We want a small desktop robot arm for schools and maker clubs: a printed servo arm of the palletizer kind, with a gripper. Teachers keep asking for something that picks a thing up on one side of the desk and sets it down on the other while the class watches. I expect to sell about 30 a year. It should lift 150 g, 300 mm out from the axis it turns on, and sweep at least 150 degrees. Loads are things like a pen cup, round and up to 60 mm across, and they must stay upright all the way. It should be able to hold a load for a few minutes while someone explains it.

Please use standard-size hobby servos, because the schools have spares. It runs indoors from the 6 V, 72 W adapters we already stock, and takes its commands from a laptop over USB. There has to be a stop that a pupil can hit, and nothing may move again until somebody starts it from the laptop. Teachers carry these between rooms, so keep it under 1.6 kg without the adapter. The part that stands still should fit on 400 x 180 mm of desk, not counting any control box. The desks have wooden tops, and we may put screws in them.

Material and bought parts should stay under 140 euros a set. We're a small filament-printing shop with a 250 x 210 mm bed, plus a small lathe and mill. There's no money for moulds, and one person builds every arm.

## Design

**What the arm has to carry**

Full stretch gives the worst load. The links are 130 and 135 mm and the grip point lies 111 mm beyond the wrist. With the elbow kept 22° short of straight, the reach is 265 × cos 11° + 111 = 371 mm. The payload makes 1.47 N × 0.371 m = 0.55 N m there. With the gripper (about 140 g, estimated) and the links, the arm tips its turntable with about 1.2 N m. Holding for minutes means that a servo may be used at only a third of its stall torque.

**Design decisions**

1. **Keep the elbow's servo off the arm.** With a servo at each joint, the shoulder would carry the whole 1.2 N m, plus the weight of the elbow and wrist servos. A 35 kg cm standard servo stalls at 3.2 N m, so it is good for 1.07. Instead, both arm servos stand face to face at the shoulder. One turns the upper arm. The other turns a 55 mm crank, whose rod moves the forearm's equally long tail. This splits the load:
   - Elbow: (0.15 + 0.14) kg × 9.81 × 0.135 m = 0.38 N m, or 0.44 with the forearm.
   - Shoulder: at most 0.54 N m, since it feels the weight only at the elbow's radius.
   - Friction and acceleration add about 0.15 N m (estimated), so both stay below 1.07.

   An ordinary 1.08 N m servo is good for 0.36, too little here.

2. **Keep the cup upright without a servo.** A fifth servo at the wrist would cost money and weigh on the arm. Two more parallelograms do the job: a 130 mm rod from the turntable's strut to a triangular plate on the elbow, and a 135 mm rod from that plate to a 37 mm lever on the wrist. They lead the wrist's moment into the table.

3. **Take the tilt off the base servo.** A table screwed straight to a 20 mm horn would pry at it with 1.2 N m / 0.010 m = 120 N. A 50 x 62 x 6 ball bearing takes the tilt instead, with about 22 N on each lip of its seat. The servo only turns. The loaded arm's inertia is about 0.037 kg m², so 0.36 N m still gives nearly 10 rad/s², and the cheaper 1.08 N m servo is enough.

4. **Drive without play or side load.** The base, shoulder and crank run on bearings of their own. Their horns drive by the heads of four M3 cap screws in holes reamed to 5.40 mm, with 0.5 mm between horn and link, so no servo shaft is held twice along its axis. The heads are gauged to 5.42–5.45 mm, because the standard's spread would leave some of them loose. A 6 x 50 dowel in the strut carries both the upper arm and the crank.

5. **Let nothing collide across the arm.** The links lie in layers: forearm 10 mm, the upper arm's cheeks 6, rods 5, with at least 0.5 mm between links that pass. The upper arm's far leg steps out round the strut to reach its servo. The controller keeps upper arm and crank 35 to 158° apart, because a parallelogram near flat loses its lever.

6. **Pivots that one person can build.** A printed eye clamped by its own screw would bind. Each M4 screw therefore clamps a brass sleeve, and the reamed eye runs on that with 0.05 mm of play. Elbow and wrist use drawn 6 mm tube across forks 28.5 mm wide.

7. **Grip hard enough.** The gripper uses a 1.08 N m servo. Driving the jaws 1:1 would press each pad with 0.36 / 2 / 0.091 m = 2.0 N, and 150 g would need a friction coefficient of 0.37. An 18-tooth pinion on a 36-tooth sector doubles the force to nearly 4 N and halves the friction needed. The tips hook inward and draw a round load against the palm. The pads have 2 mm of silicone.

8. **Screws in the desk, not ballast.** At full reach to the narrow side, 1.2 N m stands against about 0.7 N m from the arm's own weight. Ballast would need some 0.8 kg more and break the mass limit. So the board is a 350 x 126 x 18 mm piece of MDF with two holes for desk screws. It is as wide as the foot's screw triangle plus 12 mm at each edge; the foot's flange overhangs it.

9. **Power and stop.** All four servos together stall at 10.8 A, within the adapter's 12 A. Each has a 3 A fuse behind a 15 A main fuse. A red mushroom button on the controller stops the arm. It latches when struck, and its head is 40 mm across, where a rocker of 21 x 15 mm could be missed in a hurry. Its own contact is good for only 2 A, so it opens the coil of a 16 A relay on the circuit board, and the relay cuts the servo rail. An Arduino Nano senses both rail and button, and sends no pulses until a start is typed. The button reaches 32 mm down, so the box is 42 mm high under its lid. The lid is 3 mm thick to take a blow, and the front feet stand under the front edge of the button's head, so that the blow doesn't tip the box. The box stands behind the base, outside the sweep. Leads run outside the arm and loop on the desk, so they pay out as it turns.

**Making**

- Links, base, turntable and boxes: filament printed, since 30 a year pays for no mould. PLA generally, PETG for the pieces that hold a warm servo. The longest, the forearm, is 209 mm and fits the bed.
- Bearing seats on deck and hub: printed a little full, then milled.
- Pivot eyes and driving holes: reamed, those of one piece in one jig.
- Sleeves: brass, turned from bar, or cut from tube for elbow and wrist.
- Board: MDF, sawn, grooved, drilled and painted.
- Circuit board: FR4, ordered to our layout.
- Bought: servos, horns, bearing, dowel, screws, connectors, stop button, relay, silicone strip.

**Assembly and service**

1. Centre the servos under power; fit horns and driving screws on the bench.
2. Press bearing and hub into the deck; screw servo plate and deck into the drum.
3. Add hub ring and turntable, screwed from below.
4. Push the base servo in from below. The hub centres it before its ears are screwed down. Fix the base to the board.
5. Lower in the upper arm, press in the axle, fit the shoulder servo, and slip the spacer onto the axle.
6. Add elbow plate with levelling rod, then forearm, then crank with drive rod, then the elbow servo.
7. Build the gripper aside, hang it on, fit the wrist rod, plug in the controller.

An arm servo slides outward once two nuts and its clamp are off.

**Check against the brief**

- 150 g at 300 mm: met by calculation. At desk height the upper arm stands 15° above level and the forearm slopes 62° down; the limit there is about 350 mm. Servo heating over minutes: to be tested.
- Sweep: met, 180°.
- Round loads of 60 mm: met, up to 66 mm. Friction on smooth cups: to be tested.
- Load upright: the linkage keeps the gripper level, for each rod is as long as the link beside it (130 and 135 mm). Whether a tall cup tips in the pads, which are 16 mm high and may grip it near its foot, isn't shown: its tipping moment at full acceleration must be worked out before release, and tested.
- Footprint: met, 350 x 157 mm over flange and servos.
- Standard-size servos: met. Ordinary spares serve the base and gripper, but the shoulder and elbow need the 35 kg cm type. Whether the schools have spares of that is to be asked of the buyer.
- Mass: to be weighed. The estimate is 1.33 kg, and thicker walls and infill could add nearly 0.2 kg. Under 1.6, that leaves about 0.07 kg for the balancing springs.
- Adapter: met, 10.8 A at stall plus 0.12 A for the Nano and the relay's coil, of 12 A. USB: provided by the Nano.
- Stop and restart: provided by the mushroom button, its relay and the circuit. How the lid bears hard blows is to be tested, as is the program.
- Standstill after the stop: missed. There are no brakes, so when the stop is hit the arm sinks and the jaws lose their force. Before release, springs must balance the arm well enough for the servos' gear friction to hold it, with and without the 150 g, and help that friction keep hold of a cup, yet never close open jaws: to be tested. The model has no balancing springs yet.
- Cost: not costed. Printed links, only two strong servos and no wrist servo serve it. The whole parts list must be priced against the 140 euros before release.

Weak spots, to be put to the buyer:

- Carrying the arm to another room means undoing two desk screws.
- At the 158° limit a stalled elbow servo loads its rod with 155 N, close to buckling at about 180 N. So the controller watches the servos' current and backs off when an axis jams. That alone isn't enough: the rod must grow from 5 to 6 mm thick, which bears about 310 N, and the layers beside it must make room.
- The gripper has roughly 1 mm of side play each way (estimated).
- On the controller's side the leads lie in the picking area and must be laid round it: to be tested.
- Straight ahead, the board keeps the pads 20 mm above the desk.

design.py (build123d, millimetres) builds the pieces and their assembly, and ends with product, the parts list, where each made piece names the folder of its shop programs. Its other words: bodies: what moves as one, the first standing still; joins: how the copies of a body hold; joints: a tree, each at 0 in the pose drawn; loops: pins that close a linkage; couples: gears, screws, belts and cables; cables: drawn only; order: each copy with the way it comes from, and how far; show: about six seconds of the product at work; stands: false if it is held, hung or bolted down; mounted: what a wall, door or bench holds; yearly: how many are made in a year; spec: the ratings, loads, sizes and flows of such a product; drives: what moves each axis; tools: tool points with their payload. Part 1 of 2:

FILE: design.py
"""Printed four-servo palletizer arm with a geared gripper, on its board, and its controller."""

from math import atan2, cos, degrees, hypot, radians, sin, sqrt

from build123d import *


# ---- Linkage. Angles count from +x toward +z; the arm reaches toward -x.
SHOULDER_Z = 126
UPPER_ARM_L, UPPER_ARM_ANGLE = 130, 105
FOREARM_L, FOREARM_ANGLE = 135, 29
CRANK_L, CRANK_ANGLE = 55, 32  # the forearm's tail is its parallel
ANCHOR_L, ANCHOR_ANGLE = 62, 33  # the elbow plate's back corner is its parallel
LEVER_L, LEVER_ANGLE = 37, 123  # the elbow plate's front corner is its parallel

# ---- Fits
LEAD_IN = 0.4
GAP = 0.5  # between links that pass each other
SLIP = 0.2  # play of a printed pilot
RUN, TIGHT = 0.05, 0.05  # play of a reamed eye on its sleeve or axle; interference of what is pressed into a print
NIP = 0.25  # a bearing's ring stands so much proud of its seat, so that the screws clamp it
M3_HOLE, M4_HOLE = 3.4, 4.4
HEAD_WELL_D = 6  # round the head of an M3 or 2.9 screw
PILOT_29 = 2.3  # for tapping screws 2.9
M3_WASHER_T, M4_WASHER_T = 0.5, 0.8
EYE_D, SLEEVE_BORE, SLEEVE_EDGE = 6, 4.2, 0.3
COLLAR_RIM, COLLAR_T, COLLAR_ROOT_R = 2, 0.7, 0.3  # spreads a sleeve's clamping force on the plastic
SPIGOT_L, SPIGOT_SEAT, SPIGOT_TIGHT = 2.5, 3.5, 0.04  # behind the collar; it locates the sleeve
TUBE_D, END_PLAY = 6, 0.1  # drawn brass tube at elbow and wrist
TUBE_EYE, TUBE_SEAT = TUBE_D + RUN, TUBE_D - TIGHT

# ---- Standard-size servo. Origin on the shaft, at the output side of the ears.
SERVO_L, SERVO_W = 40.5, 20
SERVO_MID = 10  # from the shaft to the middle of the case
SERVO_BELOW, SERVO_ABOVE = 28.5, 7.5
SERVO_BOSS_D, SERVO_BOSS_H = 13, 2
EAR_SPAN, EAR_W, EAR_T = 54, 18.5, 2.5
EAR_PITCH, EAR_ROW, EAR_HOLE = 48, 10, 4.5
RIB_L, RIB_W, RIB_H = 3.5, 1.5, 2.5
LEAD_Z, GROMMET, CORE_D = -24, (2.5, 6, 4), 1.3
SPLINE_D, SPLINE_ROOT_D, SPLINE_TEETH, SPLINE_TOP = 5.9, 5.4, 25, 13.5
HORN_D, HORN_T, HORN_HUB_D, HORN_H, HORN_PCD = 20, 2.5, 9, 5, 14  # round aluminium horn, tapped M3
HORN_FACE = 15
HORN_SEAT_D, HORN_SEAT_DEPTH = HORN_D + 0.6, 2
CENTRE_HOLE = 6.5  # round the head of the horn's centre screw
# The heads of four cap screws in a horn are its driving pins. They sit tight in the link, which runs on a bearing of its own and stands GAP off the horn
CAP_HEAD_D, DRIVE_HEAD_H = 5.5, 3
DRIVE_HEAD_D = 5.45  # these heads are gauged to +0 / -0.03, out of the 5.32 to 5.5 that ISO 4762 allows
DRIVE_HOLE = DRIVE_HEAD_D - TIGHT
WINDOW_PLAY = 0.6
WINDOW_L, WINDOW_W = SERVO_L + WINDOW_PLAY, SERVO_W + WINDOW_PLAY

# ---- Board
PLANK_X, PLANK_Y, PLANK_T = (-265, 85), (-46, 80), 18
GROOVE_X, GROOVE_PITCH, GROOVES, GROOVE_W, GROOVE_DEPTH = 22, 72, 4, 8, 4
PLANK_PILOT, PLANK_PILOT_DEPTH = 2.5, 14
BENCH_HOLE_D, BENCH_HOLE_Y = 4, -20  # for the two desk screws

# ---- Base
FLANGE_R, FLANGE_WAIST, FLANGE_T, LOBE_ANGLE, LOBE_R = 84, 60, 4, 44, 14
FOOT_SCREW_R, FOOT_SCREW_ANGLE = 68, 90
DRUM_D, DRUM_H = 110, 46
DRUM_WALL, DRUM_FLOOR, FLOOR_HOLE = 2.5, 2, 97
LEAD_HOLE, LEAD_HOLE_ANGLE, LEAD_HOLE_Z = (9, 5), 160, 8
BASE_SERVO_Z = GAP + SERVO_BELOW
TABLE_Z = DRUM_H + GAP
BEARING_BORE, BEARING_D, BEARING_W, BEARING_SPLIT = 50, 62, 6, 56  # 6710
BEARING_LIP, BEARING_WALL = 1.5, 4
BEARING_Z = DRUM_H - BEARING_LIP - BEARING_W
SEAT_D, HUB_D = BEARING_D - TIGHT, BEARING_BORE + TIGHT
DECK_SCREW_R, DECK_BOSS_D, DECK_ARM_W, DECK_WELL = 44, 8, 11, 3
DECK_H = DRUM_H - BEARING_Z - NIP
SERVO_PLATE_D, SERVO_PLATE_T, SERVO_PLATE_WELL, DRIVER_HOLE = 68, BEARING_Z - BASE_SERVO_Z, 2.5, 7
HUB_L, HUB_RING_T = TABLE_Z - BEARING_Z - NIP, TABLE_Z - BEARING_Z - BEARING_W
HUB_KEY_AF, HUB_KEY_H, HUB_SCREW_R, HUB_SCREW_GRIP = 24, 1.75, 19.5, 4

# ---- Turntable
TABLE_D, TABLE_T, TABLE_EDGE = 120, 6.5, 1.5
AXIS_H = SHOULDER_Z - PLANK_T - TABLE_Z
UPRIGHT_Y, UPRIGHT_T, UPRIGHT_W, UPRIGHT_TOP, UPRIGHT_R, UPRIGHT_EDGE = 44, 6, 57, 20, 17, 1.5
CLAMP_W, CLAMP_L, CLAMP_T, CLAMP_BOLT_X, CLAMP_NOTCH = 39, 58, 5, 15, (6.4, 2.4)
CLAMP_BITE = 0.3  # the ears stand proud of the clamp's pocket
EAR_PEG_ROOT, EAR_PEG_TIP, EAR_PEG_L = EAR_HOLE + TIGHT, 3.8, 2.2
BOLT_HEAD_AF, BOLT_HEAD_H = 5.5, 2
STRUT_T, STRUT_EYE_R = 5, 8
STRUT_FOOT, STRUT_NECK = (-12, 30), (20, 17)
BUTTRESS_FOOT, BUTTRESS_TOP, BUTTRESS_Z, BUTTRESS_T = (-9, 28), (2, 22), -21, 4
STRUT_HOLES = [((CLAMP_BOLT_X, -SERVO_MID), 8), ((32, 12), 8), ((43, 22), 5)]
AXLE_D, AXLE_L, AXLE_BOSS_R, AXLE_BOSS_L = 6, 50, 7, 12  # dowel pin
AXLE_END_GAP = 2  # from the shoulder's horn: room for its centre screw
AXLE_HOLE, AXLE_SEAT = AXLE_D + RUN, AXLE_D - TIGHT

# ---- Layers across the arm (y); the crank's side is -y.
FOREARM_T, CHEEK_T, PLATE_T, ROD_T = 10, 6, 5, 5
EYE_SLEEVE_L = COLLAR_T + ROD_T + GAP
ROD_BAY = EYE_SLEEVE_L + M4_WASHER_T
INNER_Y = FOREARM_T / 2 + GAP
PLATE_Y = INNER_Y + PLATE_T
NEAR_CHEEK_Y = -INNER_Y - CHEEK_T
FAR_CHEEK_Y = PLATE_Y + GAP + CHEEK_T
FORK_SLEEVE_L = FAR_CHEEK_Y - NEAR_CHEEK_Y + END_PLAY
STRUT_Y = PLATE_Y + ROD_BAY
TAIL_Y = NEAR_CHEEK_Y - 2
CRANK_Y = TAIL_Y - ROD_BAY
HORN_Y = UPRIGHT_Y - HORN_FACE
DRIVE_Y = HORN_Y - GAP
HUB_Y = DRIVE_Y + HORN_SEAT_DEPTH
LEG_Y = STRUT_Y + STRUT_T + GAP
AXLE_Y = HORN_Y - AXLE_END_GAP - AXLE_L

# ---- Links
ARM_W, ARM_HUB_R, ARM_WAIST_X = 21, 14, 52
LEG_BEND_INSIDE, LEG_BEND_OUTSIDE = (30, 60), (24, 62)
ARM_WINDOWS = [[(22, -3), (38, 7), (55, 5.5), (55, -3), (38, -6.5)], [(59, 5), (59, -5.5), (82, 4)], [(84, 5.5), (78, -5.5), (101, 2)], [(97, -4.5), (115, -4.5), (115, 4.5)]]
LATTICE_X, LATTICE_T, LATTICE_BAR, LATTICE_BAYS = (48, 94), 5, 2.5, 2
FOREARM_ELBOW_R, FOREARM_WRIST_R = 12.5, 9
TAIL_W, TAIL_RISE, TAIL_END_R, TAIL_BOSS_R = 17, 4, 10, 7
FOREARM_HOLES = [(23, 9.5), (38, 9), (53, 8), (66, 7.5), (78, 6.5), (89, 5.5), (98, 5), (106, 4), (112.5, 3.5), (118, 3)]
TAIL_HOLE_X, TAIL_HOLE_PITCH, TAIL_HOLES, TAIL_HOLE_D = 16, 7, 5, 3.5
RECESS_DEPTH, RECESS_RIM = 5, 0.8
PEGS, PEG_W, PEG_T = [(-13, 17), (35, 14.5)], 2.5, 5
TAIL_NUT_Y, M4_NUT_AF = -7.5, 7
CRANK_W, CRANK_HUB_R, CRANK_END_R, CRANK_SLOT_X, CRANK_SLOT_W = 13, 12.5, 7.5, (25, 44), 2.5
CRANK_BOSS_L = 6  # lengthens its bore
ROD_EYE_R, ROD_W, ROD_FLARE_R = 9, 10, 50
PLATE_CORNER_R, PLATE_HOLE, PLATE_HOLE_D = 8.5, (9, 26), 4
SPACER_D, SPACER_L = 12, NEAR_CHEEK_Y - CRANK_Y - CRANK_BOSS_L - GAP

# ---- Wrist and gripper. Origin on the wrist's pivot.
WRIST_R, WRIST_FRONT, WRIST_HEEL, WRIST_BLEND = 10.5, -13, 7, 2
WRIST_BOSS_D = 13  # lengthens the far cheek's eye
LEVER_W, LEVER_BOSS_D, LEVER_BOSS_Y, LEVER_BOSS_EDGE, LEVER_SCREW_Y = 20, 16, -10, 1.5, -6
PALM_Z, PALM_T, PALM_W, PALM_FRONT, PALM_R = -30, 10, 37, -78, 11
SEAT_T, SEAT_INSET, SEAT_BACK = 8, 0.5, -15
SEAT_Z = PALM_Z + PALM_T + SEAT_T
MODULE, PRESSURE_ANGLE, BACKLASH, ROOT_FILLET = 1.5, 20, 0.3, 0.6
JAW_TEETH, PINION_TEETH, SECTOR_TEETH = 18, 18, 36
JAW_SPAN, PINION_SPAN, SECTOR_SPAN = (-1, 3), (-5, 1), (-1, 4)  # first and last tooth that is printed
JAW_X, JAW_Y = -20, MODULE * JAW_TEETH / 2
PINION_REACH = sqrt((MODULE * (PINION_TEETH + SECTOR_TEETH) / 2) ** 2 - JAW_Y**2)
PINION_X = JAW_X - PINION_REACH
MESH_ANGLE = 180 + degrees(atan2(JAW_Y, PINION_REACH))  # from the far jaw's pivot to the pinion
GRIP_RATIO = SECTOR_TEETH / PINION_TEETH
JAW_OPEN, JAW_SWING = 22, 40
JAW_T, PAD_H, PAD_TIP_R = 7, 16, 0.8
JAW_Z = PALM_Z - GAP - JAW_T
HEEL_T, HEEL_R, HEEL_TIP, HEEL_TIP_R = 2, 11, (25, -5), 3  # the plate under each jaw's hub
FINGER_OUTSIDE, FINGER_INSIDE = [(0, 5.5), (40, 8.5), (54, 5.5)], [(51, -2), (39, 0), (0, -4.5)]  # forward, outward
PAD_BACK, PAD_FACE = [(63, 1), (82, -1), (96, -8.4)], [(96, -11.4), (82, -5), (63, -4)]  # the tip hooks in past the widest part of a round load
RUBBER_T = 2
# Pinion and sector mesh in a pocket under the palm, level with the servo's spline
GEAR_T, GEAR_ROOM, PIVOT_BOSS_R, SECTOR_BACK, SECTOR_BACK_R = 7.5, 0.7, 5.5, 175, 20
POCKET_Z = PALM_Z + GEAR_T + GAP
JAW_EYE_D, JAW_SLEEVE_BORE, COLLAR_POCKET, JAW_SCREW_WELL = 5, 3.2, 0.6, (7.6, 2.25)
SUPPORT_SAG = 0.25  # the ceiling of the screw's well is printed on support and hangs so much low; the well is that much deeper, so that the jaw keeps its end play
JAW_SLEEVE_L = PALM_Z - JAW_Z + HEEL_T - JAW_SCREW_WELL[1]
GRIP_POINT = (-111, 0, JAW_Z + PAD_H / 2)

# ---- Controller: it stands behind the base's axis, where the arm never comes
FOOT_D, FOOT_H, FEET = 10, 3, [(-35, -70), (35, -70), (-25, 31), (25, 31)]  # the front ones stand under the edge of the stop's head
CONTROLLER_AT = (180, -290, FOOT_H)
PCB_L, PCB_W, PCB_T, PCB_R, PCB_Z = 80, 72, 1.6, 2, 6
PCB_HOLE_PITCH, PCB_HOLE_D = (72, 64), 3.2
SOCKET_X, SOCKET_Y, SOCKET_BASE, PIN_PITCH, PIN_HOLE = (-24, -12, 0, 12), 28, 3.2, 2.54, 1.19
PLUG_H, PIN_H = 12.8, 10.6
NANO_Y, TERMINAL_AT, LAMP_AT, LAMP_HOLE = -16, (17, -29), (-35, -2.5), 3.5
SUPPLY_X, SUPPLY_Y = 27, -6
SUPPLY_PINS = [((0, -2.5), 1.9), ((0, 2.5), 1.9), ((10, -5.5), 1), ((10, 5.5), 1)]  # XT30PW: contacts and anchor lugs
BOX_L, BOX_Y, BOX_H, BOX_WALL, BOX_R, BOX_BOSS_D = 86, (-76, 39), 42, 1.8, 4, 7
BOX_SCREW_Z = 2.75
LID_T, LID_LIP = 3, 2  # thick enough for a blow on the stop
SWITCH_AT, SWITCH_HEAD_D, SWITCH_TAB_X, SWITCH_DEPTH = (17, -54), 40, 3.5, 32
SWITCH_THREAD_D, SWITCH_BARREL, SWITCH_NUT = 16, 26, (20, 4)
SOCKET_BAY_W, SOCKET_BAY_Y = 52, 23
USB_OPENING, SUPPLY_OPENING = (13, 12), (13, 8)
VENT, VENT_PITCH, VENTS = (18, 2.5), 6, 5
SILL_Z, LEDGE_W = PCB_Z + PCB_T + SOCKET_BASE, 13
BAR_L, BAR_W, BAR_T, BAR_GROOVE = 48, 8, 3.5, (4.5, 1)  # the grooves squeeze the leads by 0.3

UP = (Align.CENTER, Align.CENTER, Align.MIN)
DOWN = (Align.CENTER, Align.CENTER, Align.MAX)


def polar(r, angle, start=(0, 0)):
    return (start[0] + r * cos(radians(angle)), start[1] + r * sin(radians(angle)))


SHOULDER = (0, SHOULDER_Z)
ELBOW = polar(UPPER_ARM_L, UPPER_ARM_ANGLE, SHOULDER)
WRIST = polar(-FOREARM_L, FOREARM_ANGLE, ELBOW)
CRANK_PIN, TAIL_PIN = (polar(CRANK_L, CRANK_ANGLE, p) for p in (SHOULDER, ELBOW))
ANCHOR_PIN, BACK_PIN = (polar(ANCHOR_L, ANCHOR_ANGLE, p) for p in (SHOULDER, ELBOW))
FRONT_PIN, LEVER_PIN = (polar(LEVER_L, LEVER_ANGLE, p) for p in (ELBOW, WRIST))
EAR_HOLES = [(SERVO_MID + i * EAR_PITCH / 2, j * EAR_ROW / 2) for i in (-1, 1) for j in (-1, 1)]
HORN_HOLES = [polar(HORN_PCD / 2, 90 * k) for k in range(4)]
FOOT_SCREWS = [polar(FOOT_SCREW_R, FOOT_SCREW_ANGLE + 120 * k) for k in range(3)]
DECK_SCREWS = [polar(DECK_SCREW_R, 45 + 90 * k) for k in range(4)]
HUB_SCREWS = [polar(HUB_SCREW_R, 60 * k) for k in range(6)]
EAR_PEGS = [(y, AXIS_H - x) for x, y in EAR_HOLES]  # on an upright
PCB_HOLES = [(i * PCB_HOLE_PITCH[0] / 2, j * PCB_HOLE_PITCH[1] / 2) for i in (-1, 1) for j in (-1, 1)]
GROOVE_XS = [GROOVE_X - k * GROOVE_PITCH for k in range(GROOVES)]
BENCH_HOLES = [(x, BENCH_HOLE_Y) for x in GROOVE_XS[2:]]
BAY_X, BAR_Y = sum(SOCKET_X) / len(SOCKET_X), BOX_Y[1] + LEDGE_W - BAR_W / 2
BAR_SCREW_XS = [sum(SOCKET_X[:2]) / 2, sum(SOCKET_X[2:]) / 2]


def layer(y):
    """The side view's plane at y; its normal points to -y."""
    return Plane.XZ.offset(-y)


def rims(edges, d):
    """The circular edges of that diameter."""
    return edges.filter_by(GeomType.CIRCLE).filter_by(lambda e: abs(2 * e.radius - d) < 1e-4)


def taper(a, ra, b, rb):
    """Two circles and the straight flanks that touch both."""
    along, lean = degrees(atan2(b[1] - a[1], b[0] - a[0])), (ra - rb) / hypot(b[0] - a[0], b[1] - a[1])
    turn = degrees(atan2(sqrt(1 - lean**2), lean))
    with BuildSketch() as outline:
        with BuildLine():
            ThreePointArc(polar(ra, along + turn, a), polar(-ra, along, a), polar(ra, along - turn, a))
            ThreePointArc(polar(rb, along - turn, b), polar(rb, along, b), polar(rb, along + turn, b))
            for side in (-turn, turn):
                Line(polar(ra, along + side, a), polar(rb, along + side, b))
        make_face()
    return outline.sketch


def shape(*corners):
    """A polygon, whichever way round its corners are given."""
    area = sum(a[0] * b[1] - a[1] * b[0] for a, b in zip(corners, corners[1:] + corners[:1]))
    with BuildSketch() as outline:
        Polygon(*(corners if area > 0 else corners[::-1]), align=None)
    return outline.sketch


def opening(*corners, inset=0):
    """A window between bars, with round corners."""
    with BuildSketch() as window:
        add(shape(*corners))
        if inset:
            offset(amount=-inset)
        fillet(window.vertices(), 0.8)
    return window.sketch


def gear(teeth, first, span=None):
    """An involute wheel with a tooth at the angle first; with span, only the sector from one tooth to another."""
    pitch_r, step = MODULE * teeth / 2, 360 / teeth
    base_r, root_r, tip_r = pitch_r * cos(radians(PRESSURE_ANGLE)), pitch_r - 1.25 * MODULE, pitch_r + MODULE
    roll = lambda r: (t := sqrt(max((r / base_r) ** 2 - 1, 0))) - atan2(t, 1)
    half = lambda r: step / 4 + degrees(roll(pitch_r) - roll(r) - BACKLASH / 4 / pitch_r)
    foot_r = sqrt(root_r**2 + 2 * root_r * ROOT_FILLET)  # where the root's fillet meets the flank
    toe = half(foot_r) + degrees(atan2(ROOT_FILLET, foot_r))  # where it meets the root circle
    radii = [max(base_r, foot_r), pitch_r, tip_r]
    angles = [first + k * step for k in (range(span[0], span[1] + 1) if span else range(teeth))]
    ends = [(angles[0], -1), (angles[-1], 1)] if span else []
    with BuildSketch() as wheel:
        with BuildLine():
            for a in angles:
                for side in (-1, 1):
                    ThreePointArc(*[polar(r, a + side * half(r)) for r in radii])
                    foot = polar(foot_r, a + side * half(foot_r))
                    if base_r > foot_r:
                        Line(foot, polar(base_r, a + side * half(base_r)))
                    if (a, side) in ends:
                        Line(foot, (0, 0))
                    else:
                        RadiusArc(foot, polar(root_r, a + side * toe), side * ROOT_FILLET)
                ThreePointArc(*[polar(tip_r, a + side * half(tip_r)) for side in (-1, 0, 1)])
                if not span or a != angles[-1]:
                    ThreePointArc(*[polar(root_r, a + turn) for turn in (toe, step / 2, step - toe)])
        make_face()
    return wheel.sketch


def spline():
    """The servo's 25-tooth output spline."""
    return shape(*[polar((SPLINE_ROOT_D if k % 2 else SPLINE_D) / 2, k * 180 / SPLINE_TEETH) for k in range(2 * SPLINE_TEETH)])


def servo_window(play=WINDOW_PLAY):
    """Room for a standard servo's case and the ribs on its ears, about its shaft."""
    with BuildSketch() as window:
        with Locations((SERVO_MID, 0)):
            Rectangle(SERVO_L + play, SERVO_W + play)
            Rectangle(SERVO_L + 2 * RIB_L + play, RIB_W + play)
    return window.sketch


def spider(d):
    """A disc with four arms, whose ends centre it in the drum."""
    reach = DRUM_D / 2 - DRUM_WALL - SLIP
    with BuildSketch() as outline:
        Circle(d / 2)
        for turn in (-45, 45):
            Rectangle(DRUM_D, DECK_ARM_W, rotation=turn)
        Circle(reach, mode=Mode.INTERSECT)
        fillet([v for v in outline.vertices() if hypot(v.X, v.Y) < reach - 1], 3)
    return outline.sketch


def drilled(d, depth):
    """A blind hole that ends in the drill's point."""
    with BuildPart() as hole:
        Cylinder(d / 2, depth, align=DOWN)
        with Locations((0, 0, -depth)):
            Cone(0, d / 2, 0.3 * d, align=DOWN)
    return hole.part


# ---------------------------------------------------------------- Base


def make_plank():
    with BuildPart() as plank:
        with Locations((sum(PLANK_X) / 2, sum(PLANK_Y) / 2)):
            Box(PLANK_X[1] - PLANK_X[0], PLANK_Y[1] - PLANK_Y[0], PLANK_T, align=UP)
        with Locations(*[(x, sum(PLANK_Y) / 2, PLANK_T) for x in GROOVE_XS]):
            Box(GROOVE_W, PLANK_Y[1] - PLANK_Y[0], GROOVE_DEPTH, align=DOWN, mode=Mode.SUBTRACT)
        with Locations(*[(x, y, PLANK_T) for x, y in FOOT_SCREWS]):
            Hole(PLANK_PILOT / 2, PLANK_PILOT_DEPTH)
        with Locations(*BENCH_HOLES):
            Hole(BENCH_HOLE_D / 2)
    return plank.part


def make_base():
    bore_r = DRUM_D / 2 - DRUM_WALL
    with BuildPart() as base:
        # Flange: three lobes with hollow sides
        with BuildSketch() as flange:
            with BuildLine():
                for k in range(3):
                    a = FOOT_SCREW_ANGLE + 120 * k
                    ThreePointArc(*[polar(FLANGE_R, a + side * LOBE_ANGLE / 2) for side in (-1, 0, 1)])
                    ThreePointArc(polar(FLANGE_R, a + LOBE_ANGLE / 2), polar(FLANGE_WAIST, a + 60), polar(FLANGE_R, a + 120 - LOBE_ANGLE / 2))
            make_face()
            fillet(flange.vertices(), LOBE_R)
        extrude(amount=FLANGE_T)
        # Drum
        Cylinder(DRUM_D / 2, DRUM_H, align=UP)
        fillet(rims(base.edges(), DRUM_D).sort_by(Axis.Z)[0], 2)
        with Locations((0, 0, DRUM_FLOOR)):
            Cylinder(bore_r, DRUM_H, align=UP, mode=Mode.SUBTRACT)
        chamfer(rims(base.edges(), 2 * bore_r).sort_by(Axis.Z)[-1], LEAD_IN)
        # The floor is open: servo and hub screws go in from below
        Hole(FLOOR_HOLE / 2)
        # Pillars for servo plate and bearing deck
        with BuildSketch():
            with Locations(*DECK_SCREWS):
                Circle(DECK_BOSS_D / 2)
            with PolarLocations(DECK_SCREW_R, 4, 45):
                Rectangle(bore_r - DECK_SCREW_R + DRUM_WALL / 2, DECK_BOSS_D, align=(Align.MIN, Align.CENTER))
        extrude(amount=BASE_SERVO_Z)
        with Locations(*[(x, y, BASE_SERVO_Z) for x, y in DECK_SCREWS]):
            Hole(PILOT_29 / 2, 10)
        # Way out for the lead and its plug
        with BuildSketch(Plane((*polar(bore_r - 1, LEAD_HOLE_ANGLE), LEAD_HOLE_Z + 1), x_dir=(0, 0, 1), z_dir=(*polar(1, LEAD_HOLE_ANGLE), 0))):
            RectangleRounded(LEAD_HOLE[1], LEAD_HOLE[0], 1)
        extrude(amount=DRUM_WALL + 2, mode=Mode.SUBTRACT)
        with Locations(*[(x, y, FLANGE_T) for x, y in FOOT_SCREWS]):
            CounterSinkHole(M4_HOLE / 2, 4, counter_sink_angle=90)
    return base.part


def make_servo_plate():
    """The base servo hangs under it, and the bearing's outer ring stands on its rim."""
    with BuildPart() as plate:
        with BuildSketch():
            add(spider(SERVO_PLATE_D))
            with Locations((SERVO_MID, 0)):
                RectangleRounded(EAR_SPAN + 2, SERVO_W + 10, 5)
        extrude(amount=SERVO_PLATE_T)
        chamfer(plate.edges().group_by(Axis.Z)[0], LEAD_IN)
        with Locations((0, 0, SERVO_PLATE_T)):
            Hole(BEARING_D / 2 - BEARING_LIP, SERVO_PLATE_WELL)
        # The window is wide: the hub centres the servo before its screws go in
        extrude(servo_window(2 * WINDOW_PLAY), SERVO_PLATE_T, mode=Mode.SUBTRACT)
        for places, d in ((EAR_HOLES, PILOT_29), (DECK_SCREWS, M3_HOLE), (HUB_SCREWS, DRIVER_HOLE)):
            with Locations(*places):
                Hole(d / 2)
    return plate.part


def make_bearing_deck():
    """Seat for bearing 6710. Its lip clamps the outer ring on the servo plate."""
    with BuildPart() as deck:
        extrude(spider(BEARING_D + 2 * BEARING_WALL), DECK_H)
        Hole(BEARING_D / 2 - BEARING_LIP)
        Cylinder(SEAT_D / 2, BEARING_W - NIP, align=UP, mode=Mode.SUBTRACT)
        chamfer(deck.edges().group_by(Axis.Z)[0], LEAD_IN)
        with Locations(*[(x, y, DECK_H) for x, y in DECK_SCREWS]):
            CounterBoreHole(M3_HOLE / 2, HEAD_WELL_D / 2, DECK_WELL)
    return deck.part


def make_table_hub():
    """It passes through the bearing from below; its screws clamp the inner ring between its flange and the hub ring under the table."""
    web_z = BASE_SERVO_Z + HORN_FACE + GAP - BEARING_Z
    with BuildPart() as hub:
        Cylinder(BEARING_BORE / 2 + BEARING_LIP, BEARING_LIP, align=DOWN)
        Cylinder(HUB_D / 2, HUB_L, align=UP)
        chamfer(hub.edges().sort_by(Axis.Z)[-1], LEAD_IN)
        # Hexagon that centres and clocks the table
        with BuildSketch(Plane.XY.offset(HUB_L)):
            RegularPolygon(HUB_KEY_AF / 2, 6, major_radius=False, rotation=30)
        extrude(amount=HUB_KEY_H)
        chamfer(hub.edges().group_by(Axis.Z)[-1], LEAD_IN)
        with Locations(Plane((0, 0, -BEARING_LIP), x_dir=(1, 0, 0), z_dir=(0, 0, -1))):
            CounterBoreHole(CENTRE_HOLE / 2, HORN_SEAT_D / 2, BEARING_LIP + web_z)
            with Locations(*HORN_HOLES):
                Hole(DRIVE_HOLE / 2)
            with Locations(*HUB_SCREWS):
                CounterBoreHole(1.55, HEAD_WELL_D / 2, BEARING_LIP + HUB_L - HUB_SCREW_GRIP)
        chamfer(rims(hub.edges(), DRIVE_HOLE).group_by(Axis.Z)[0] + [rims(hub.edges(), HORN_SEAT_D).sort_by(Axis.Z)[0]], LEAD_IN)
    return hub.part


def make_hub_ring():
    with BuildPart() as ring:
        Cylinder(BEARING_BORE / 2 + BEARING_LIP + GAP, HUB_RING_T, align=UP)
        Hole(BEARING_BORE / 2 + SLIP)
    return ring.part


def make_turntable():
    anchor = polar(ANCHOR_L, ANCHOR_ANGLE)
    boss_y, boss_foot = STRUT_Y - AXLE_BOSS_L, AXIS_H - STRUT_EYE_R - AXLE_BOSS_L
    with BuildPart() as table:
        Cylinder(TABLE_D / 2, TABLE_T, align=UP)
        fillet(table.edges().sort_by(Axis.Z)[-1], TABLE_EDGE)
        chamfer(table.edges().sort_by(Axis.Z)[0], LEAD_IN)
        # Two uprights, each with a servo's window
        with BuildSketch(layer(UPRIGHT_Y), layer(UPRIGHT_T - UPRIGHT_Y)) as upright:
            Rectangle(UPRIGHT_W, AXIS_H + UPRIGHT_TOP, align=(Align.CENTER, Align.MIN))
            fillet(upright.vertices().group_by(Axis.Y)[-1], UPRIGHT_R)
            with Locations(Location((0, AXIS_H), -90)):
                add(servo_window(), mode=Mode.SUBTRACT)
            with Locations((-CLAMP_BOLT_X, AXIS_H - SERVO_MID), (CLAMP_BOLT_X, AXIS_H - SERVO_MID)):
                Circle(M3_HOLE / 2, mode=Mode.SUBTRACT)
        extrude(amount=UPRIGHT_T)
        outer_faces = table.faces().filter_by(Axis.Y).filter_by(lambda f: abs(abs(f.center().Y) - UPRIGHT_Y) < 1e-6)
        fillet([e for f in outer_faces for e in f.outer_wire().edges() if e.center().Z > 2 * TABLE_T], UPRIGHT_EDGE)
        # Pockets that keep the clamp bolts from turning
        with BuildSketch(layer(UPRIGHT_Y - UPRIGHT_T + BOLT_HEAD_H), layer(UPRIGHT_T - UPRIGHT_Y)):
            with Locations((-CLAMP_BOLT_X, AXIS_H - SERVO_MID), (CLAMP_BOLT_X, AXIS_H - SERVO_MID)):
                RegularPolygon(BOLT_HEAD_AF / 2 + 0.15, 6, major_radius=False, rotation=90)
        extrude(amount=BOLT_HEAD_H, mode=Mode.SUBTRACT)
        # Leaning strut: it carries the shoulder's axle and anchors the levelling rod
        with BuildSketch(layer(STRUT_Y + STRUT_T)):
            with Locations((0, AXIS_H)):
                foot = [(x, TABLE_T - AXIS_H) for x in STRUT_FOOT]
                add(shape(*foot, polar(STRUT_EYE_R, -20, anchor), polar(STRUT_EYE_R, 130, anchor), STRUT_NECK, polar(STRUT_EYE_R, 115), polar(STRUT_EYE_R, 176)))
            with Locations((0, AXIS_H), (anchor[0], AXIS_H + anchor[1])):
                Circle(STRUT_EYE_R)
            for (x, z), d in [*STRUT_HOLES, (anchor, M4_HOLE)]:
                with Locations((x, AXIS_H + z)):
                    Circle(d / 2, mode=Mode.SUBTRACT)
        extrude(amount=STRUT_T)
        with BuildSketch(layer(STRUT_Y)):
            add(shape(*[(x, TABLE_T) for x in BUTTRESS_FOOT], *[(x, AXIS_H + BUTTRESS_Z) for x in BUTTRESS_TOP[::-1]]))
        extrude(amount=BUTTRESS_T)
        # The axle's seat, lengthened by a boss that slopes underneath
        with BuildSketch(layer(STRUT_Y)):
            with Locations((0, AXIS_H)):
                Circle(AXLE_BOSS_R)
                Rectangle(2 * AXLE_BOSS_R, AXIS_H - boss_foot, align=(Align.CENTER, Align.MAX))
        extrude(amount=AXLE_BOSS_L)
        with BuildSketch(Plane.YZ):
            add(shape((STRUT_Y, boss_foot), (boss_y, boss_foot), (boss_y, boss_foot + AXLE_BOSS_L)))
        extrude(amount=STRUT_EYE_R, both=True, mode=Mode.SUBTRACT)
        with Locations(layer(boss_y)):
            with Locations((0, AXIS_H)):
                Hole(AXLE_SEAT / 2, AXLE_BOSS_L + STRUT_T)
        with Locations(layer(STRUT_Y)):
            with Locations((anchor[0], AXIS_H + anchor[1])):
                Hole(EYE_D / 2, SPIGOT_SEAT)
        chamfer([*rims(table.edges(), AXLE_SEAT), rims(table.edges(), EYE_D).sort_by(Axis.Y)[0]], LEAD_IN)
        roots = table.edges().filter_by(Axis.X).filter_by_position(Axis.Z, TABLE_T - 0.1, TABLE_T + 0.1)
        fillet([e for e in roots if e.length > UPRIGHT_W / 2], 2.5)
        # Tapered pegs wedge in the holes of the servos' ears, and take their torque without play
        with Locations(layer(-UPRIGHT_Y), Plane((0, UPRIGHT_Y, 0), x_dir=(-1, 0, 0), z_dir=(0, 1, 0))):
            with Locations(*EAR_PEGS):
                Cone(EAR_PEG_ROOT / 2, EAR_PEG_TIP / 2, EAR_PEG_L, align=UP)
        # Socket for the hub's hexagon, and pilots for its screws
        with BuildSketch():
            RegularPolygon(HUB_KEY_AF / 2 + SLIP / 2, 6, major_radius=False, rotation=30)
        extrude(amount=HUB_KEY_H + NIP, mode=Mode.SUBTRACT)
        with Locations(*HUB_SCREWS):
            Cylinder(PILOT_29 / 2, TABLE_T - 0.75, align=UP, mode=Mode.SUBTRACT)
    return table.part


def make_servo_clamp():
    """In the servo's own frame. Its bolts draw the ears onto the upright's tapered pegs."""
    # The nuts bend the frame down until it lands on the upright; it is drawn unbent
    with BuildPart() as clamp:
        with BuildSketch():
            with Locations((SERVO_MID, 0)):
                RectangleRounded(CLAMP_L, CLAMP_W, 3)
                Rectangle(WINDOW_L, WINDOW_W, mode=Mode.SUBTRACT)
                with GridLocations(0, 2 * CLAMP_BOLT_X, 1, 2):
                    Circle(M3_HOLE / 2, mode=Mode.SUBTRACT)
        extrude(amount=-CLAMP_T)
        with BuildSketch():
            with Locations((SERVO_MID, 0)):
                Rectangle(EAR_SPAN + 0.4, EAR_W + 0.4)
        extrude(amount=CLAMP_BITE - EAR_T, mode=Mode.SUBTRACT)
        # Notch that passes the lead's grommet
        with Locations((SERVO_MID - WINDOW_L / 2, 0)):
            Box(CLAMP_NOTCH[1], CLAMP_NOTCH[0], 2 * CLAMP_T, align=(Align.MAX, Align.CENTER, Align.CENTER), mode=Mode.SUBTRACT)
    return clamp.part


# ---------------------------------------------------------------- Links, each about its first pivot; upper arm, crank and rods along +x


def make_upper_arm():
    end = UPPER_ARM_L + ARM_W
    bay = (LATTICE_X[1] - LATTICE_X[0] - LATTICE_BAR) / LATTICE_BAYS
    inner_y = FAR_CHEEK_Y - CHEEK_T
    bay_corners = [(i * bay / 2, j * (inner_y + INNER_Y + 1) / 2) for i, j in ((1, 1), (-1, 1), (-1, -1), (1, -1))]
    with BuildPart() as arm:
        # Side outline with its windows
        with BuildSketch(layer(HUB_Y)):
            add(taper((0, 0), ARM_HUB_R, (ARM_WAIST_X, 0), ARM_W / 2))
            SlotCenterPoint((UPPER_ARM_L / 2, 0), (UPPER_ARM_L, 0), ARM_W)
            for corners in ARM_WINDOWS:
                add(opening(*corners), mode=Mode.SUBTRACT)
        extrude(amount=HUB_Y - NEAR_CHEEK_Y)
        # Two cheeks; the far one steps out round the strut to its servo
        with BuildSketch():
            add(shape((-ARM_W, NEAR_CHEEK_Y), (end, NEAR_CHEEK_Y), (end, -INNER_Y), (-ARM_W, -INNER_Y)))
            add(shape((-ARM_W, LEG_Y), (LEG_BEND_INSIDE[0], LEG_Y), (LEG_BEND_INSIDE[1], inner_y), (end, inner_y), (end, FAR_CHEEK_Y),
                      (LEG_BEND_OUTSIDE[1], FAR_CHEEK_Y), (LEG_BEND_OUTSIDE[0], HUB_Y), (-ARM_W, HUB_Y)))
        extrude(amount=ARM_W, both=True, mode=Mode.INTERSECT)
        # Lattice across the front: a cross in each bay
        with BuildSketch(Plane.XY.offset(ARM_W / 2)):
            with Locations((sum(LATTICE_X) / 2, (inner_y - INNER_Y) / 2)):
                Rectangle(LATTICE_X[1] - LATTICE_X[0], inner_y + INNER_Y + 2 * CHEEK_T - 1)
                with GridLocations(bay, 0, LATTICE_BAYS, 1):
                    for a, b in zip(bay_corners, bay_corners[1:] + bay_corners[:1]):
                        add(opening(a, b, (0, 0), inset=LATTICE_BAR / 2), mode=Mode.SUBTRACT)
        extrude(amount=-LATTICE_T)
        # Elbow and axle bores, through both cheeks
        with BuildSketch(layer(HUB_Y)):
            Circle(AXLE_HOLE / 2)
            with Locations((UPPER_ARM_L, 0)):
                Circle(TUBE_EYE / 2)
        extrude(amount=HUB_Y - NEAR_CHEEK_Y, mode=Mode.SUBTRACT)
        # Recess for the horn, and holes for its driving pins
        with Locations(Plane((0, HUB_Y, 0), x_dir=(1, 0, 0), z_dir=(0, 1, 0))):
            Hole(HORN_SEAT_D / 2, HORN_SEAT_DEPTH)
            with Locations(*HORN_HOLES):
                Hole(DRIVE_HOLE / 2, HUB_Y - LEG_Y)
        bores = rims(arm.edges(), AXLE_HOLE).filter_by(lambda e: abs(e.center().Y - DRIVE_Y) > 1e-6)
        chamfer([*bores, *rims(arm.edges(), DRIVE_HOLE).group_by(Axis.Y)[-1], rims(arm.edges(), HORN_SEAT_D).sort_by(Axis.Y)[-1]], LEAD_IN)
    return arm.part


def make_crank():
    with BuildPart() as crank:
        with BuildSketch(layer(CRANK_Y)) as outline:
            Circle(CRANK_HUB_R)
            Rectangle(CRANK_L, CRANK_W, align=(Align.MIN, Align.CENTER))
            with Locations((CRANK_L, 0)):
                Circle(CRANK_END_R)
            fillet([v for v in outline.vertices() if abs(abs(v.Y) - CRANK_W / 2) < 1e-6], 10)
        extrude(amount=DRIVE_Y + CRANK_Y)
        with BuildSketch(layer(CRANK_Y)):
            Circle(AXLE_BOSS_R)
        extrude(amount=-CRANK_BOSS_L)
        with Locations((sum(CRANK_SLOT_X) / 2, (CRANK_Y - DRIVE_Y) / 2)):
            Box(CRANK_SLOT_X[1] - CRANK_SLOT_X[0], CRANK_SLOT_W, 2 * CRANK_HUB_R, mode=Mode.SUBTRACT)
        with Locations(layer(-DRIVE_Y)):
            Hole(AXLE_HOLE / 2)
            with Locations(*HORN_HOLES):
                add(drilled(DRIVE_HOLE, DRIVE_HEAD_H + GAP), mode=Mode.SUBTRACT)  # for the horn's driving pins
        with Locations(Plane((CRANK_L, CRANK_Y, 0), x_dir=(1, 0, 0), z_dir=(0, 1, 0))):
            CounterBoreHole(M4_HOLE / 2, EYE_D / 2, SPIGOT_SEAT)
        chamfer([*rims(crank.edges(), DRIVE_HOLE).group_by(Axis.Y)[0], *(rims(crank.edges(), d).sort_by(Axis.Y)[-1] for d in (AXLE_HOLE, EYE_D))], LEAD_IN)
    return crank.part


def make_forearm():
    tail = polar(CRANK_L, CRANK_ANGLE - FOREARM_ANGLE)
    tail_holes = [(TAIL_HOLE_X + k * TAIL_HOLE_PITCH, TAIL_RISE) for k in range(TAIL_HOLES)]
    (x0, d0), (x1, d1) = FOREARM_HOLES[0], FOREARM_HOLES[-1]
    with BuildPart() as forearm:
        with BuildSketch(layer(FOREARM_T / 2)):
            add(taper((-FOREARM_L, 0), FOREARM_WRIST_R, (0, 0), FOREARM_ELBOW_R))
            SlotCenterPoint((tail[0] / 2, TAIL_RISE), (0, TAIL_RISE), TAIL_W)
            with Locations(tail):
                Circle(TAIL_END_R)
        extrude(amount=FOREARM_T)
        # Two pegs on the back
        with BuildSketch(layer(FOREARM_T / 2)):
            for x, top in PEGS:
                with Locations((x, top)):
                    RectangleRounded(PEG_W, top / 2, 1, align=(Align.CENTER, Align.MAX))
        extrude(amount=PEG_T)
        # Channels with rows of holes in their floors
        with BuildSketch(layer(RECESS_DEPTH - FOREARM_T / 2)):
            add(taper((-x1, 0), d1 / 2 + RECESS_RIM, (-x0, 0), d0 / 2 + RECESS_RIM))
            add(taper(tail_holes[0], TAIL_HOLE_D / 2 + RECESS_RIM, tail_holes[-1], TAIL_HOLE_D / 2 + RECESS_RIM))
        extrude(amount=RECESS_DEPTH, mode=Mode.SUBTRACT)
        # Boss for the drive rod
        with BuildSketch(layer(0)):
            with Locations(tail):
                Circle(TAIL_BOSS_R)
        extrude(amount=-TAIL_Y)
        with BuildSketch(layer(FOREARM_T / 2)):
            for at, d in [*(((-x, 0), d) for x, d in FOREARM_HOLES), *((at, TAIL_HOLE_D) for at in tail_holes), ((0, 0), TUBE_SEAT), ((-FOREARM_L, 0), TUBE_SEAT), (tail, M4_HOLE)]:
                with Locations(at):
                    Circle(d / 2)
        extrude(amount=FOREARM_T / 2 - TAIL_Y, mode=Mode.SUBTRACT)
        with Locations(layer(TAIL_Y)):
            with Locations(tail):
                Hole(EYE_D / 2, SPIGOT_SEAT)
        chamfer([*rims(forearm.edges(), TUBE_SEAT), rims(forearm.edges(), EYE_D).sort_by(Axis.Y)[0]], LEAD_IN)
        # The tail's nut is sunk to pass the elbow plate
        with BuildSketch(layer(FOREARM_T / 2)):
            with Locations(tail):
                RegularPolygon(M4_NUT_AF / 2 + 0.15, 6, major_radius=False)
        extrude(amount=FOREARM_T / 2 - TAIL_NUT_Y, mode=Mode.SUBTRACT)
    return forearm.part


def make_rod(length=UPPER_ARM_L):
    with BuildPart() as rod:
        with BuildSketch(layer(ROD_T / 2)) as outline:
            Rectangle(length, ROD_W, align=(Align.MIN, Align.CENTER))
            with Locations((0, 0), (length, 0)):
                Circle(ROD_EYE_R)
            fillet([v for v in outline.vertices() if abs(abs(v.Y) - ROD_W / 2) < 1e-6], ROD_FLARE_R)
        extrude(amount=ROD_T)
        with Locations(layer(0)):
            with Locations((0, 0), (length, 0)):
                Hole(EYE_D / 2)
        chamfer(rod.edges().group_by(Axis.Y)[0] + rod.edges().group_by(Axis.Y)[-1], LEAD_IN)
    return rod.part


def make_wrist_rod():
    return make_rod(FOREARM_L)


def make_elbow_plate():
    front, back = polar(LEVER_L, LEVER_ANGLE), polar(ANCHOR_L, ANCHOR_ANGLE)
    with BuildPart() as plate:
        with BuildSketch(layer(PLATE_Y)):
            add(shape((0, 0), back, front))
            offset(amount=PLATE_CORNER_R)
        extrude(amount=PLATE_T)
        with Locations(layer(INNER_Y)):
            for at, d in [((0, 0), TUBE_EYE), (front, EYE_D), (PLATE_HOLE, PLATE_HOLE_D)]:
                with Locations(at):
                    Hole(d / 2)
            # Countersunk, for the forearm's tail sweeps over it
            with Locations(back):
                CounterSinkHole(EYE_D / 2, 4.48, counter_sink_angle=90)
        chamfer([*rims(plate.edges(), TUBE_EYE), *rims(plate.edges(), EYE_D).group_by(Axis.Y)[-1]], LEAD_IN)
    return plate.part


def make_axle_spacer():
    with BuildPart() as spacer:
        Cylinder(SPACER_D / 2, SPACER_L, align=UP)
        Hole(AXLE_D / 2 + SLIP)
        chamfer(spacer.edges().filter_by(GeomType.CIRCLE), LEAD_IN)
    return spacer.part


# Collared sleeves: the eye's diameter, bore, length above the collar's seat. The spigot is pressed into one link, a screw clamps the collar on it, and the other link runs on the sleeve
SLEEVES = {"eye": (EYE_D, SLEEVE_BORE, EYE_SLEEVE_L), "jaw": (JAW_EYE_D, JAW_SLEEVE_BORE, JAW_SLEEVE_L)}


def make_sleeve(kind):
    eye, bore, length = SLEEVES[kind]
    with BuildPart() as sleeve:
        Cylinder((eye - RUN) / 2, length, align=UP)
        Cylinder(eye / 2 + COLLAR_RIM, COLLAR_T, align=UP)
        Cylinder((eye + SPIGOT_TIGHT) / 2, SPIGOT_L, align=DOWN)
        chamfer(sleeve.edges().group_by(Axis.Z)[0] + sleeve.edges().group_by(Axis.Z)[-1], SLEEVE_EDGE)
        fillet(rims(sleeve.edges(), eye - RUN).sort_by(Axis.Z)[0], COLLAR_ROOT_R)
        Hole(bore / 2)
    return sleeve.part


def make_fork_sleeve():
    """Tight in the forearm, it runs in both cheeks of a fork, which lie far apart; its washers take the side load."""
    with BuildPart() as sleeve:
        Cylinder(TUBE_D / 2, FORK_SLEEVE_L, align=UP)
        chamfer(rims(sleeve.edges(), TUBE_D), SLEEVE_EDGE)
        Hole(SLEEVE_BORE / 2)
    return sleeve.part


# ---------------------------------------------------------------- Gripper


def make_wrist():
    lever, palm_top, far_pivot = polar(LEVER_L, LEVER_ANGLE), PALM_Z + PALM_T, (JAW_X, JAW_Y)
    sweep = (SECTOR_BACK - JAW_SWING - 3, MESH_ANGLE + (SECTOR_SPAN[1] + 1.2) * 360 / SECTOR_TEETH)
    sector_r = MODULE * (SECTOR_TEETH / 2 + 1) + GEAR_ROOM
    with BuildPart() as wrist:
        # Palm
        with BuildSketch(Plane.XY.offset(PALM_Z)) as palm:
            with Locations((PALM_FRONT, 0)):
                Rectangle(WRIST_FRONT - PALM_FRONT, PALM_W, align=(Align.MIN, Align.CENTER))
            fillet(palm.vertices().group_by(Axis.X)[0], PALM_R)
            fillet(palm.vertices().group_by(Axis.X)[-1], 5)
            with Locations((WRIST_FRONT, NEAR_CHEEK_Y)):
                Rectangle(WRIST_R - WRIST_FRONT, PLATE_Y - NEAR_CHEEK_Y, align=(Align.MIN, Align.MIN))
        extrude(amount=PALM_T)
        # Near cheek, blended into the palm
        with BuildSketch(layer(-INNER_Y)):
            Circle(WRIST_R)
            Rectangle(2 * WRIST_R, -palm_top, align=(Align.CENTER, Align.MAX))
        extrude(amount=CHEEK_T)
        fillet(wrist.edges().filter_by(Axis.Y).sort_by_distance((-WRIST_R, -INNER_Y - CHEEK_T / 2, palm_top))[0], WRIST_BLEND)
        # Far cheek with the levelling lever and its boss
        with BuildSketch(layer(PLATE_Y)):
            Circle(WRIST_R)
            add(shape((WRIST_FRONT, palm_top), (WRIST_R, palm_top), (WRIST_R, 0), (0, 0), (WRIST_FRONT, LEVER_W / 4)))
            add(taper((0, 0), WRIST_R, lever, LEVER_W / 2))
        extrude(amount=PLATE_T)
        with BuildSketch(layer(FAR_CHEEK_Y)):
            Circle(WRIST_BOSS_D / 2)
        extrude(amount=FAR_CHEEK_Y - PLATE_Y)
        with BuildSketch(layer(INNER_Y)):
            with Locations(lever):
                Circle(LEVER_BOSS_D / 2)
        extrude(amount=INNER_Y - LEVER_BOSS_Y)
        fillet(rims(wrist.edges(), LEVER_BOSS_D), LEVER_BOSS_EDGE)
        chamfer(wrist.edges().filter_by(Axis.Y).group_by(Axis.X)[-1].sort_by(Axis.Z)[0], WRIST_HEEL)
        with Locations(layer(LEVER_BOSS_Y)):
            Hole(TUBE_EYE / 2)
            with Locations(lever):
                CounterBoreHole(M4_HOLE / 2, 4.25, LEVER_SCREW_Y - LEVER_BOSS_Y)
        with BuildSketch(layer(PLATE_Y)):
            with Locations(lever):
                Circle(EYE_D / 2)
        extrude(amount=SPIGOT_SEAT, mode=Mode.SUBTRACT)
        chamfer([*rims(wrist.edges(), TUBE_EYE), rims(wrist.edges(), EYE_D).sort_by(Axis.Y)[-1]], LEAD_IN)
        # Pocket for the pinion and the far jaw's sector, open toward the far side
        with BuildSketch(Plane.XY.offset(PALM_Z)):
            with BuildLine():
                for r in (PIVOT_BOSS_R, sector_r):
                    ThreePointArc(*[polar(r, a, far_pivot) for a in (sweep[0], sum(sweep) / 2, sweep[1])])
                for a in sweep:
                    Line(polar(PIVOT_BOSS_R, a, far_pivot), polar(sector_r, a, far_pivot))
            make_face()
            with Locations((PINION_X, 0)):
                Circle(MODULE * (PINION_TEETH / 2 + 1) + GEAR_ROOM)
        extrude(amount=POCKET_Z - PALM_Z, mode=Mode.SUBTRACT)
        # From below: the horn's well, the jaws' pivots, the servo's sunk front screws, and wells that locate the heads of its back ones
        with Locations(Plane((0, 0, PALM_Z), x_dir=(1, 0, 0), z_dir=(0, 0, -1))):
            with Locations((PINION_X, 0)):
                Hole(HORN_D / 2 + GAP, PALM_T)
                with Locations(*EAR_HOLES[:2]):
                    CounterBoreHole(M3_HOLE / 2, HEAD_WELL_D / 2, POCKET_Z - PALM_Z, PALM_T)
                with Locations(*EAR_HOLES[2:]):
                    Hole(HEAD_WELL_D / 2, PALM_T)
            with Locations((JAW_X, -JAW_Y), far_pivot):
                Hole(JAW_EYE_D / 2, PALM_T)
        chamfer(rims(wrist.edges(), JAW_EYE_D).group_by(Axis.Z)[0], LEAD_IN)
    return wrist.part


def make_servo_seat():
    with BuildPart() as seat:
        with BuildSketch() as outline:
            with Locations((PALM_FRONT + SEAT_INSET, 0)):
                Rectangle(SEAT_BACK - PALM_FRONT - SEAT_INSET, PALM_W - 2 * SEAT_INSET, align=(Align.MIN, Align.CENTER))
            fillet(outline.vertices().group_by(Axis.X)[0], PALM_R - SEAT_INSET)
            fillet(outline.vertices().group_by(Axis.X)[-1], 4)
        extrude(amount=-SEAT_T)
        chamfer(seat.edges().group_by(Axis.Z)[0] + seat.edges().group_by(Axis.Z)[-1], LEAD_IN)
        with BuildSketch():
            with Locations((PINION_X, 0)):
                add(servo_window())
                with Locations(*EAR_HOLES):
                    Circle(M3_HOLE / 2)
            with Locations((JAW_X, -JAW_Y), (JAW_X, JAW_Y)):
                Circle(M3_HOLE / 2)
        extrude(amount=-SEAT_T, mode=Mode.SUBTRACT)
    return seat.part


def make_jaw(side):
    """Shut, about its pivot; side is -1 for the near jaw and 1 for the far one, whose teeth are half a pitch on and which carries the driven sector."""
    laid = lambda points: [(-forward, side * outward) for forward, outward in points]
    with BuildPart() as jaw:
        with BuildSketch() as finger:
            add(shape(*laid(FINGER_OUTSIDE + PAD_BACK + PAD_FACE + FINGER_INSIDE)))
            fillet([v for v in finger.vertices() if -PAD_FACE[-1][0] + 1 < v.X < -1], 12)
        extrude(amount=JAW_T)
        with BuildSketch(Plane.XY.offset(-HEEL_T)) as hub:
            Circle(MODULE * (JAW_TEETH / 2 - 1.25))
            add(gear(JAW_TEETH, 90, (-JAW_SPAN[1], -JAW_SPAN[0])) if side < 0 else gear(JAW_TEETH, 270 + 180 / JAW_TEETH, JAW_SPAN))
        extrude(amount=HEEL_T + JAW_T)
        extrude(shape(*laid(PAD_BACK + PAD_FACE)), PAD_H)
        fillet(jaw.edges().filter_by(Axis.Z).group_by(Axis.X)[0], PAD_TIP_R)
        extrude(taper((0, 0), HEEL_R, laid([HEEL_TIP])[0], HEEL_TIP_R), HEEL_T, dir=(0, 0, -1))
        if side > 0:
            # The sector stands GAP above the near jaw
            with BuildSketch(Plane.XY.offset(JAW_T + GAP)) as sector:
                add(gear(SECTOR_TEETH, MESH_ANGLE + 180 / SECTOR_TEETH, SECTOR_SPAN))
                add(shape((0, 0), polar(SECTOR_BACK_R, SECTOR_BACK), polar(MODULE * (SECTOR_TEETH / 2 - 1.25), MESH_ANGLE - 180 / SECTOR_TEETH)))
                Circle(PIVOT_BOSS_R + GEAR_ROOM, mode=Mode.SUBTRACT)
            extrude(amount=GEAR_T)
            with BuildSketch(Plane.XY.offset(JAW_T)):
                add(sector.sketch_local)
                add(finger.sketch + hub.sketch_local, mode=Mode.INTERSECT)
            extrude(amount=GAP)
        with Locations((0, 0, JAW_T)):
            CounterBoreHole(JAW_EYE_D / 2, JAW_EYE_D / 2 + COLLAR_RIM + LEAD_IN, COLLAR_POCKET)
        # The pivot's screw is sunk, so that the pads come down to 2 mm above the board
        with Locations((0, 0, -HEEL_T)):
            Cylinder(JAW_SCREW_WELL[0] / 2, JAW_SCREW_WELL[1] + SUPPORT_SAG, align=UP, mode=Mode.SUBTRACT)
        chamfer(rims(jaw.edges(), JAW_EYE_D).sort_by(Axis.Z)[-1], SLEEVE_EDGE)
    return jaw.part


def make_near_jaw():
    return make_jaw(-1)


def make_far_jaw():
    return make_jaw(1)

def make_pinion():
    """A toothed cup round the horn; origin on the horn's face."""
    web = SEAT_Z - HORN_FACE - PALM_Z
    with BuildPart() as pinion:
        with BuildSketch(Plane.XY.offset(-web)):
            Circle(MODULE * (PINION_TEETH / 2 - 1.25))
            add(gear(PINION_TEETH, 0, PINION_SPAN))
        extrude(amount=GEAR_T)
        with Locations((0, 0, GEAR_T - web)):
            CounterBoreHole(CENTRE_HOLE / 2, HORN_D / 2 + SLIP / 2, GEAR_T - web)
        chamfer(rims(pinion.edges(), HORN_D + SLIP).sort_by(Axis.Z)[-1], SLEEVE_EDGE)
        with Locations(*HORN_HOLES):
            Hole(M3_HOLE / 2)
    return pinion.part


# ---------------------------------------------------------------- Controller


def make_controller_box():
    width, mid = BOX_Y[1] - BOX_Y[0], sum(BOX_Y) / 2
    top = PCB_Z + PCB_T
    with BuildPart() as box:
        with BuildSketch():
            with Locations((0, mid)):
                RectangleRounded(BOX_L, width, BOX_R)
        extrude(amount=BOX_H)
        chamfer(box.edges().group_by(Axis.Z)[0], LEAD_IN)
        with BuildSketch(Plane.XY.offset(BOX_WALL)):
            with Locations((0, mid)):
                RectangleRounded(BOX_L - 2 * BOX_WALL, width - 2 * BOX_WALL, BOX_R - BOX_WALL)
        extrude(amount=BOX_H, mode=Mode.SUBTRACT)
        with Locations(*[(x, y, BOX_WALL) for x, y in PCB_HOLES]):
            Cylinder(BOX_BOSS_D / 2 + 1, PCB_Z - BOX_WALL, align=UP)
        with Locations(Plane((0, 0, 0), x_dir=(1, 0, 0), z_dir=(0, 0, -1))):
            with Locations(*PCB_HOLES):
                CounterBoreHole(PCB_HOLE_D / 2, HEAD_WELL_D / 2, BOX_SCREW_Z, PCB_Z)
        # Openings for the USB plug, the XT30 supply plug and the servo plugs
        with Locations((-BOX_L / 2, NANO_Y, top)):
            Box(3 * BOX_WALL, *USB_OPENING, align=UP, mode=Mode.SUBTRACT)
        with Locations((BOX_L / 2, SUPPLY_Y, top - 1)):
            Box(3 * BOX_WALL, *SUPPLY_OPENING, align=UP, mode=Mode.SUBTRACT)
        with Locations((BAY_X, BOX_Y[1], SILL_Z)):
            Box(SOCKET_BAY_W, 3 * BOX_WALL, BOX_H, align=UP, mode=Mode.SUBTRACT)
        # Ledge on which a bar grips the four leads
        with BuildSketch() as ledge:
            with Locations((BAY_X, BOX_Y[1] - LEAD_IN)):
                Rectangle(BAR_L, LEDGE_W + LEAD_IN, align=(Align.CENTER, Align.MIN))
            fillet(ledge.vertices().group_by(Axis.Y)[-1], 2)
        extrude(amount=SILL_Z)
        with Locations(*[(x, BAR_Y, SILL_Z) for x in BAR_SCREW_XS]):
            Hole(PILOT_29 / 2, 8)
    return box.part


def make_lead_bar():
    with BuildPart() as bar:
        with BuildSketch():
            with Locations((BAY_X, 0)):
                RectangleRounded(BAR_L, BAR_W, 2)
            with Locations(*[(x, 0) for x in BAR_SCREW_XS]):
                Circle(PCB_HOLE_D / 2, mode=Mode.SUBTRACT)
        extrude(amount=BAR_T)
        chamfer(bar.faces().sort_by(Axis.Z)[-1].outer_wire().edges(), LEAD_IN)
        with Locations(*[(x, 0) for x in SOCKET_X]):
            Box(BAR_GROOVE[0], BAR_W, BAR_GROOVE[1], align=UP, mode=Mode.SUBTRACT)
    return bar.part


def make_controller_lid():
    width, mid = BOX_Y[1] - BOX_Y[0], sum(BOX_Y) / 2
    pillar_h, inset = BOX_H - PCB_Z - PCB_T, 2 * BOX_WALL + 0.5
    with BuildPart() as lid:
        with BuildSketch():
            with Locations((0, mid)):
                RectangleRounded(BOX_L, width, BOX_R)
        extrude(amount=LID_T)
        chamfer(lid.edges().group_by(Axis.Z)[-1], LEAD_IN)
        with BuildSketch():
            with Locations((0, mid)):
                RectangleRounded(BOX_L - inset, width - inset, BOX_R - BOX_WALL)
                Rectangle(BOX_L - inset - 2 * LID_LIP, width - inset - 2 * LID_LIP, mode=Mode.SUBTRACT)
        extrude(amount=-LID_LIP)
        # Pillars that clamp the circuit board
        with Locations(*PCB_HOLES):
            Cylinder(BOX_BOSS_D / 2, pillar_h, align=DOWN)
        with Locations(*[(x, y, -pillar_h) for x, y in PCB_HOLES]):
            Cylinder(PILOT_29 / 2, 10, align=UP, mode=Mode.SUBTRACT)
        # The bay over the servo sockets, the stop switch's hole, the lamp's window, and vents
        with BuildSketch():
            with Locations((BAY_X, SOCKET_BAY_Y)):
                RectangleRounded(SOCKET_BAY_W, width, 2, align=(Align.CENTER, Align.MIN))
            with Locations(SWITCH_AT):
                Circle((SWITCH_THREAD_D + SLIP) / 2)
            with Locations(LAMP_AT):
                Circle(LAMP_HOLE / 2)
            with Locations((-BOX_L / 6, NANO_Y)):
                with GridLocations(VENT_PITCH, 0, VENTS, 1):
                    SlotOverall(*VENT, rotation=90)
        extrude(amount=LID_T + LID_LIP, both=True, mode=Mode.SUBTRACT)
    return lid.part


def make_circuit_board():
    with BuildPart() as board:
        with BuildSketch():
            RectangleRounded(PCB_L, PCB_W, PCB_R)
            with Locations(*PCB_HOLES):
                Circle(PCB_HOLE_D / 2, mode=Mode.SUBTRACT)
            with Locations(*[(x, SOCKET_Y) for x in SOCKET_X]):
                with GridLocations(PIN_PITCH, 0, 3, 1):
                    Circle(PIN_HOLE / 2, mode=Mode.SUBTRACT)
            for (x, y), d in SUPPLY_PINS:
                with Locations((SUPPLY_X + x, SUPPLY_Y + y)):
                    Circle(d / 2, mode=Mode.SUBTRACT)
        extrude(amount=PCB_T)
    return board.part


# ---------------------------------------------------------------- Bought parts


def make_servo_case():
    with BuildPart() as case:
        with BuildSketch(Plane.XY.offset(-SERVO_BELOW)):
            with Locations((SERVO_MID, 0)):
                RectangleRounded(SERVO_L, SERVO_W, 1)
        extrude(amount=SERVO_BELOW + SERVO_ABOVE)
        chamfer(case.edges().group_by(Axis.Z)[0] + case.edges().group_by(Axis.Z)[-1], 0.6)
        # Seams between bottom, middle and gear cover
        with BuildSketch(Plane.XY.offset(LEAD_Z + 3), Plane.XY.offset(-2 * EAR_T)):
            with Locations((SERVO_MID, 0)):
                Rectangle(SERVO_L, SERVO_W)
                RectangleRounded(SERVO_L - 0.4, SERVO_W - 0.4, 0.8, mode=Mode.SUBTRACT)
        extrude(amount=0.3, mode=Mode.SUBTRACT)
        with BuildSketch():
            with Locations((SERVO_MID, 0)):
                RectangleRounded(EAR_SPAN, EAR_W, 1.5)
            with Locations(*EAR_HOLES):
                Circle(EAR_HOLE / 2, mode=Mode.SUBTRACT)
        extrude(amount=-EAR_T)
        with BuildSketch(layer(0)):
            with Locations((SERVO_MID, 0)):
                Trapezoid(SERVO_L + 2 * RIB_L, RIB_H, degrees(atan2(RIB_H, RIB_L)), align=(Align.CENTER, Align.MIN))
        extrude(amount=RIB_W / 2, both=True)
        Cylinder(SERVO_BOSS_D / 2, SERVO_ABOVE + SERVO_BOSS_H, align=UP)
        with Locations((SERVO_MID - SERVO_L / 2, 0, LEAD_Z)):
            Box(*GROMMET, align=(Align.MAX, Align.CENTER, Align.CENTER))
        Cylinder(SPLINE_D / 2 + 0.05, SPLINE_TOP, align=UP, mode=Mode.SUBTRACT)
        # Four case screws, sunk in the bottom
        with Locations((SERVO_MID, 0, -SERVO_BELOW)):
            with GridLocations(SERVO_L - 6, SERVO_W - 6, 2, 2):
                Cylinder(1.8, 0.8, align=UP, mode=Mode.SUBTRACT)
                Box(2.4, 0.5, 1.4, align=UP, mode=Mode.SUBTRACT)
                Box(0.5, 2.4, 1.4, align=UP, mode=Mode.SUBTRACT)
    return case.part
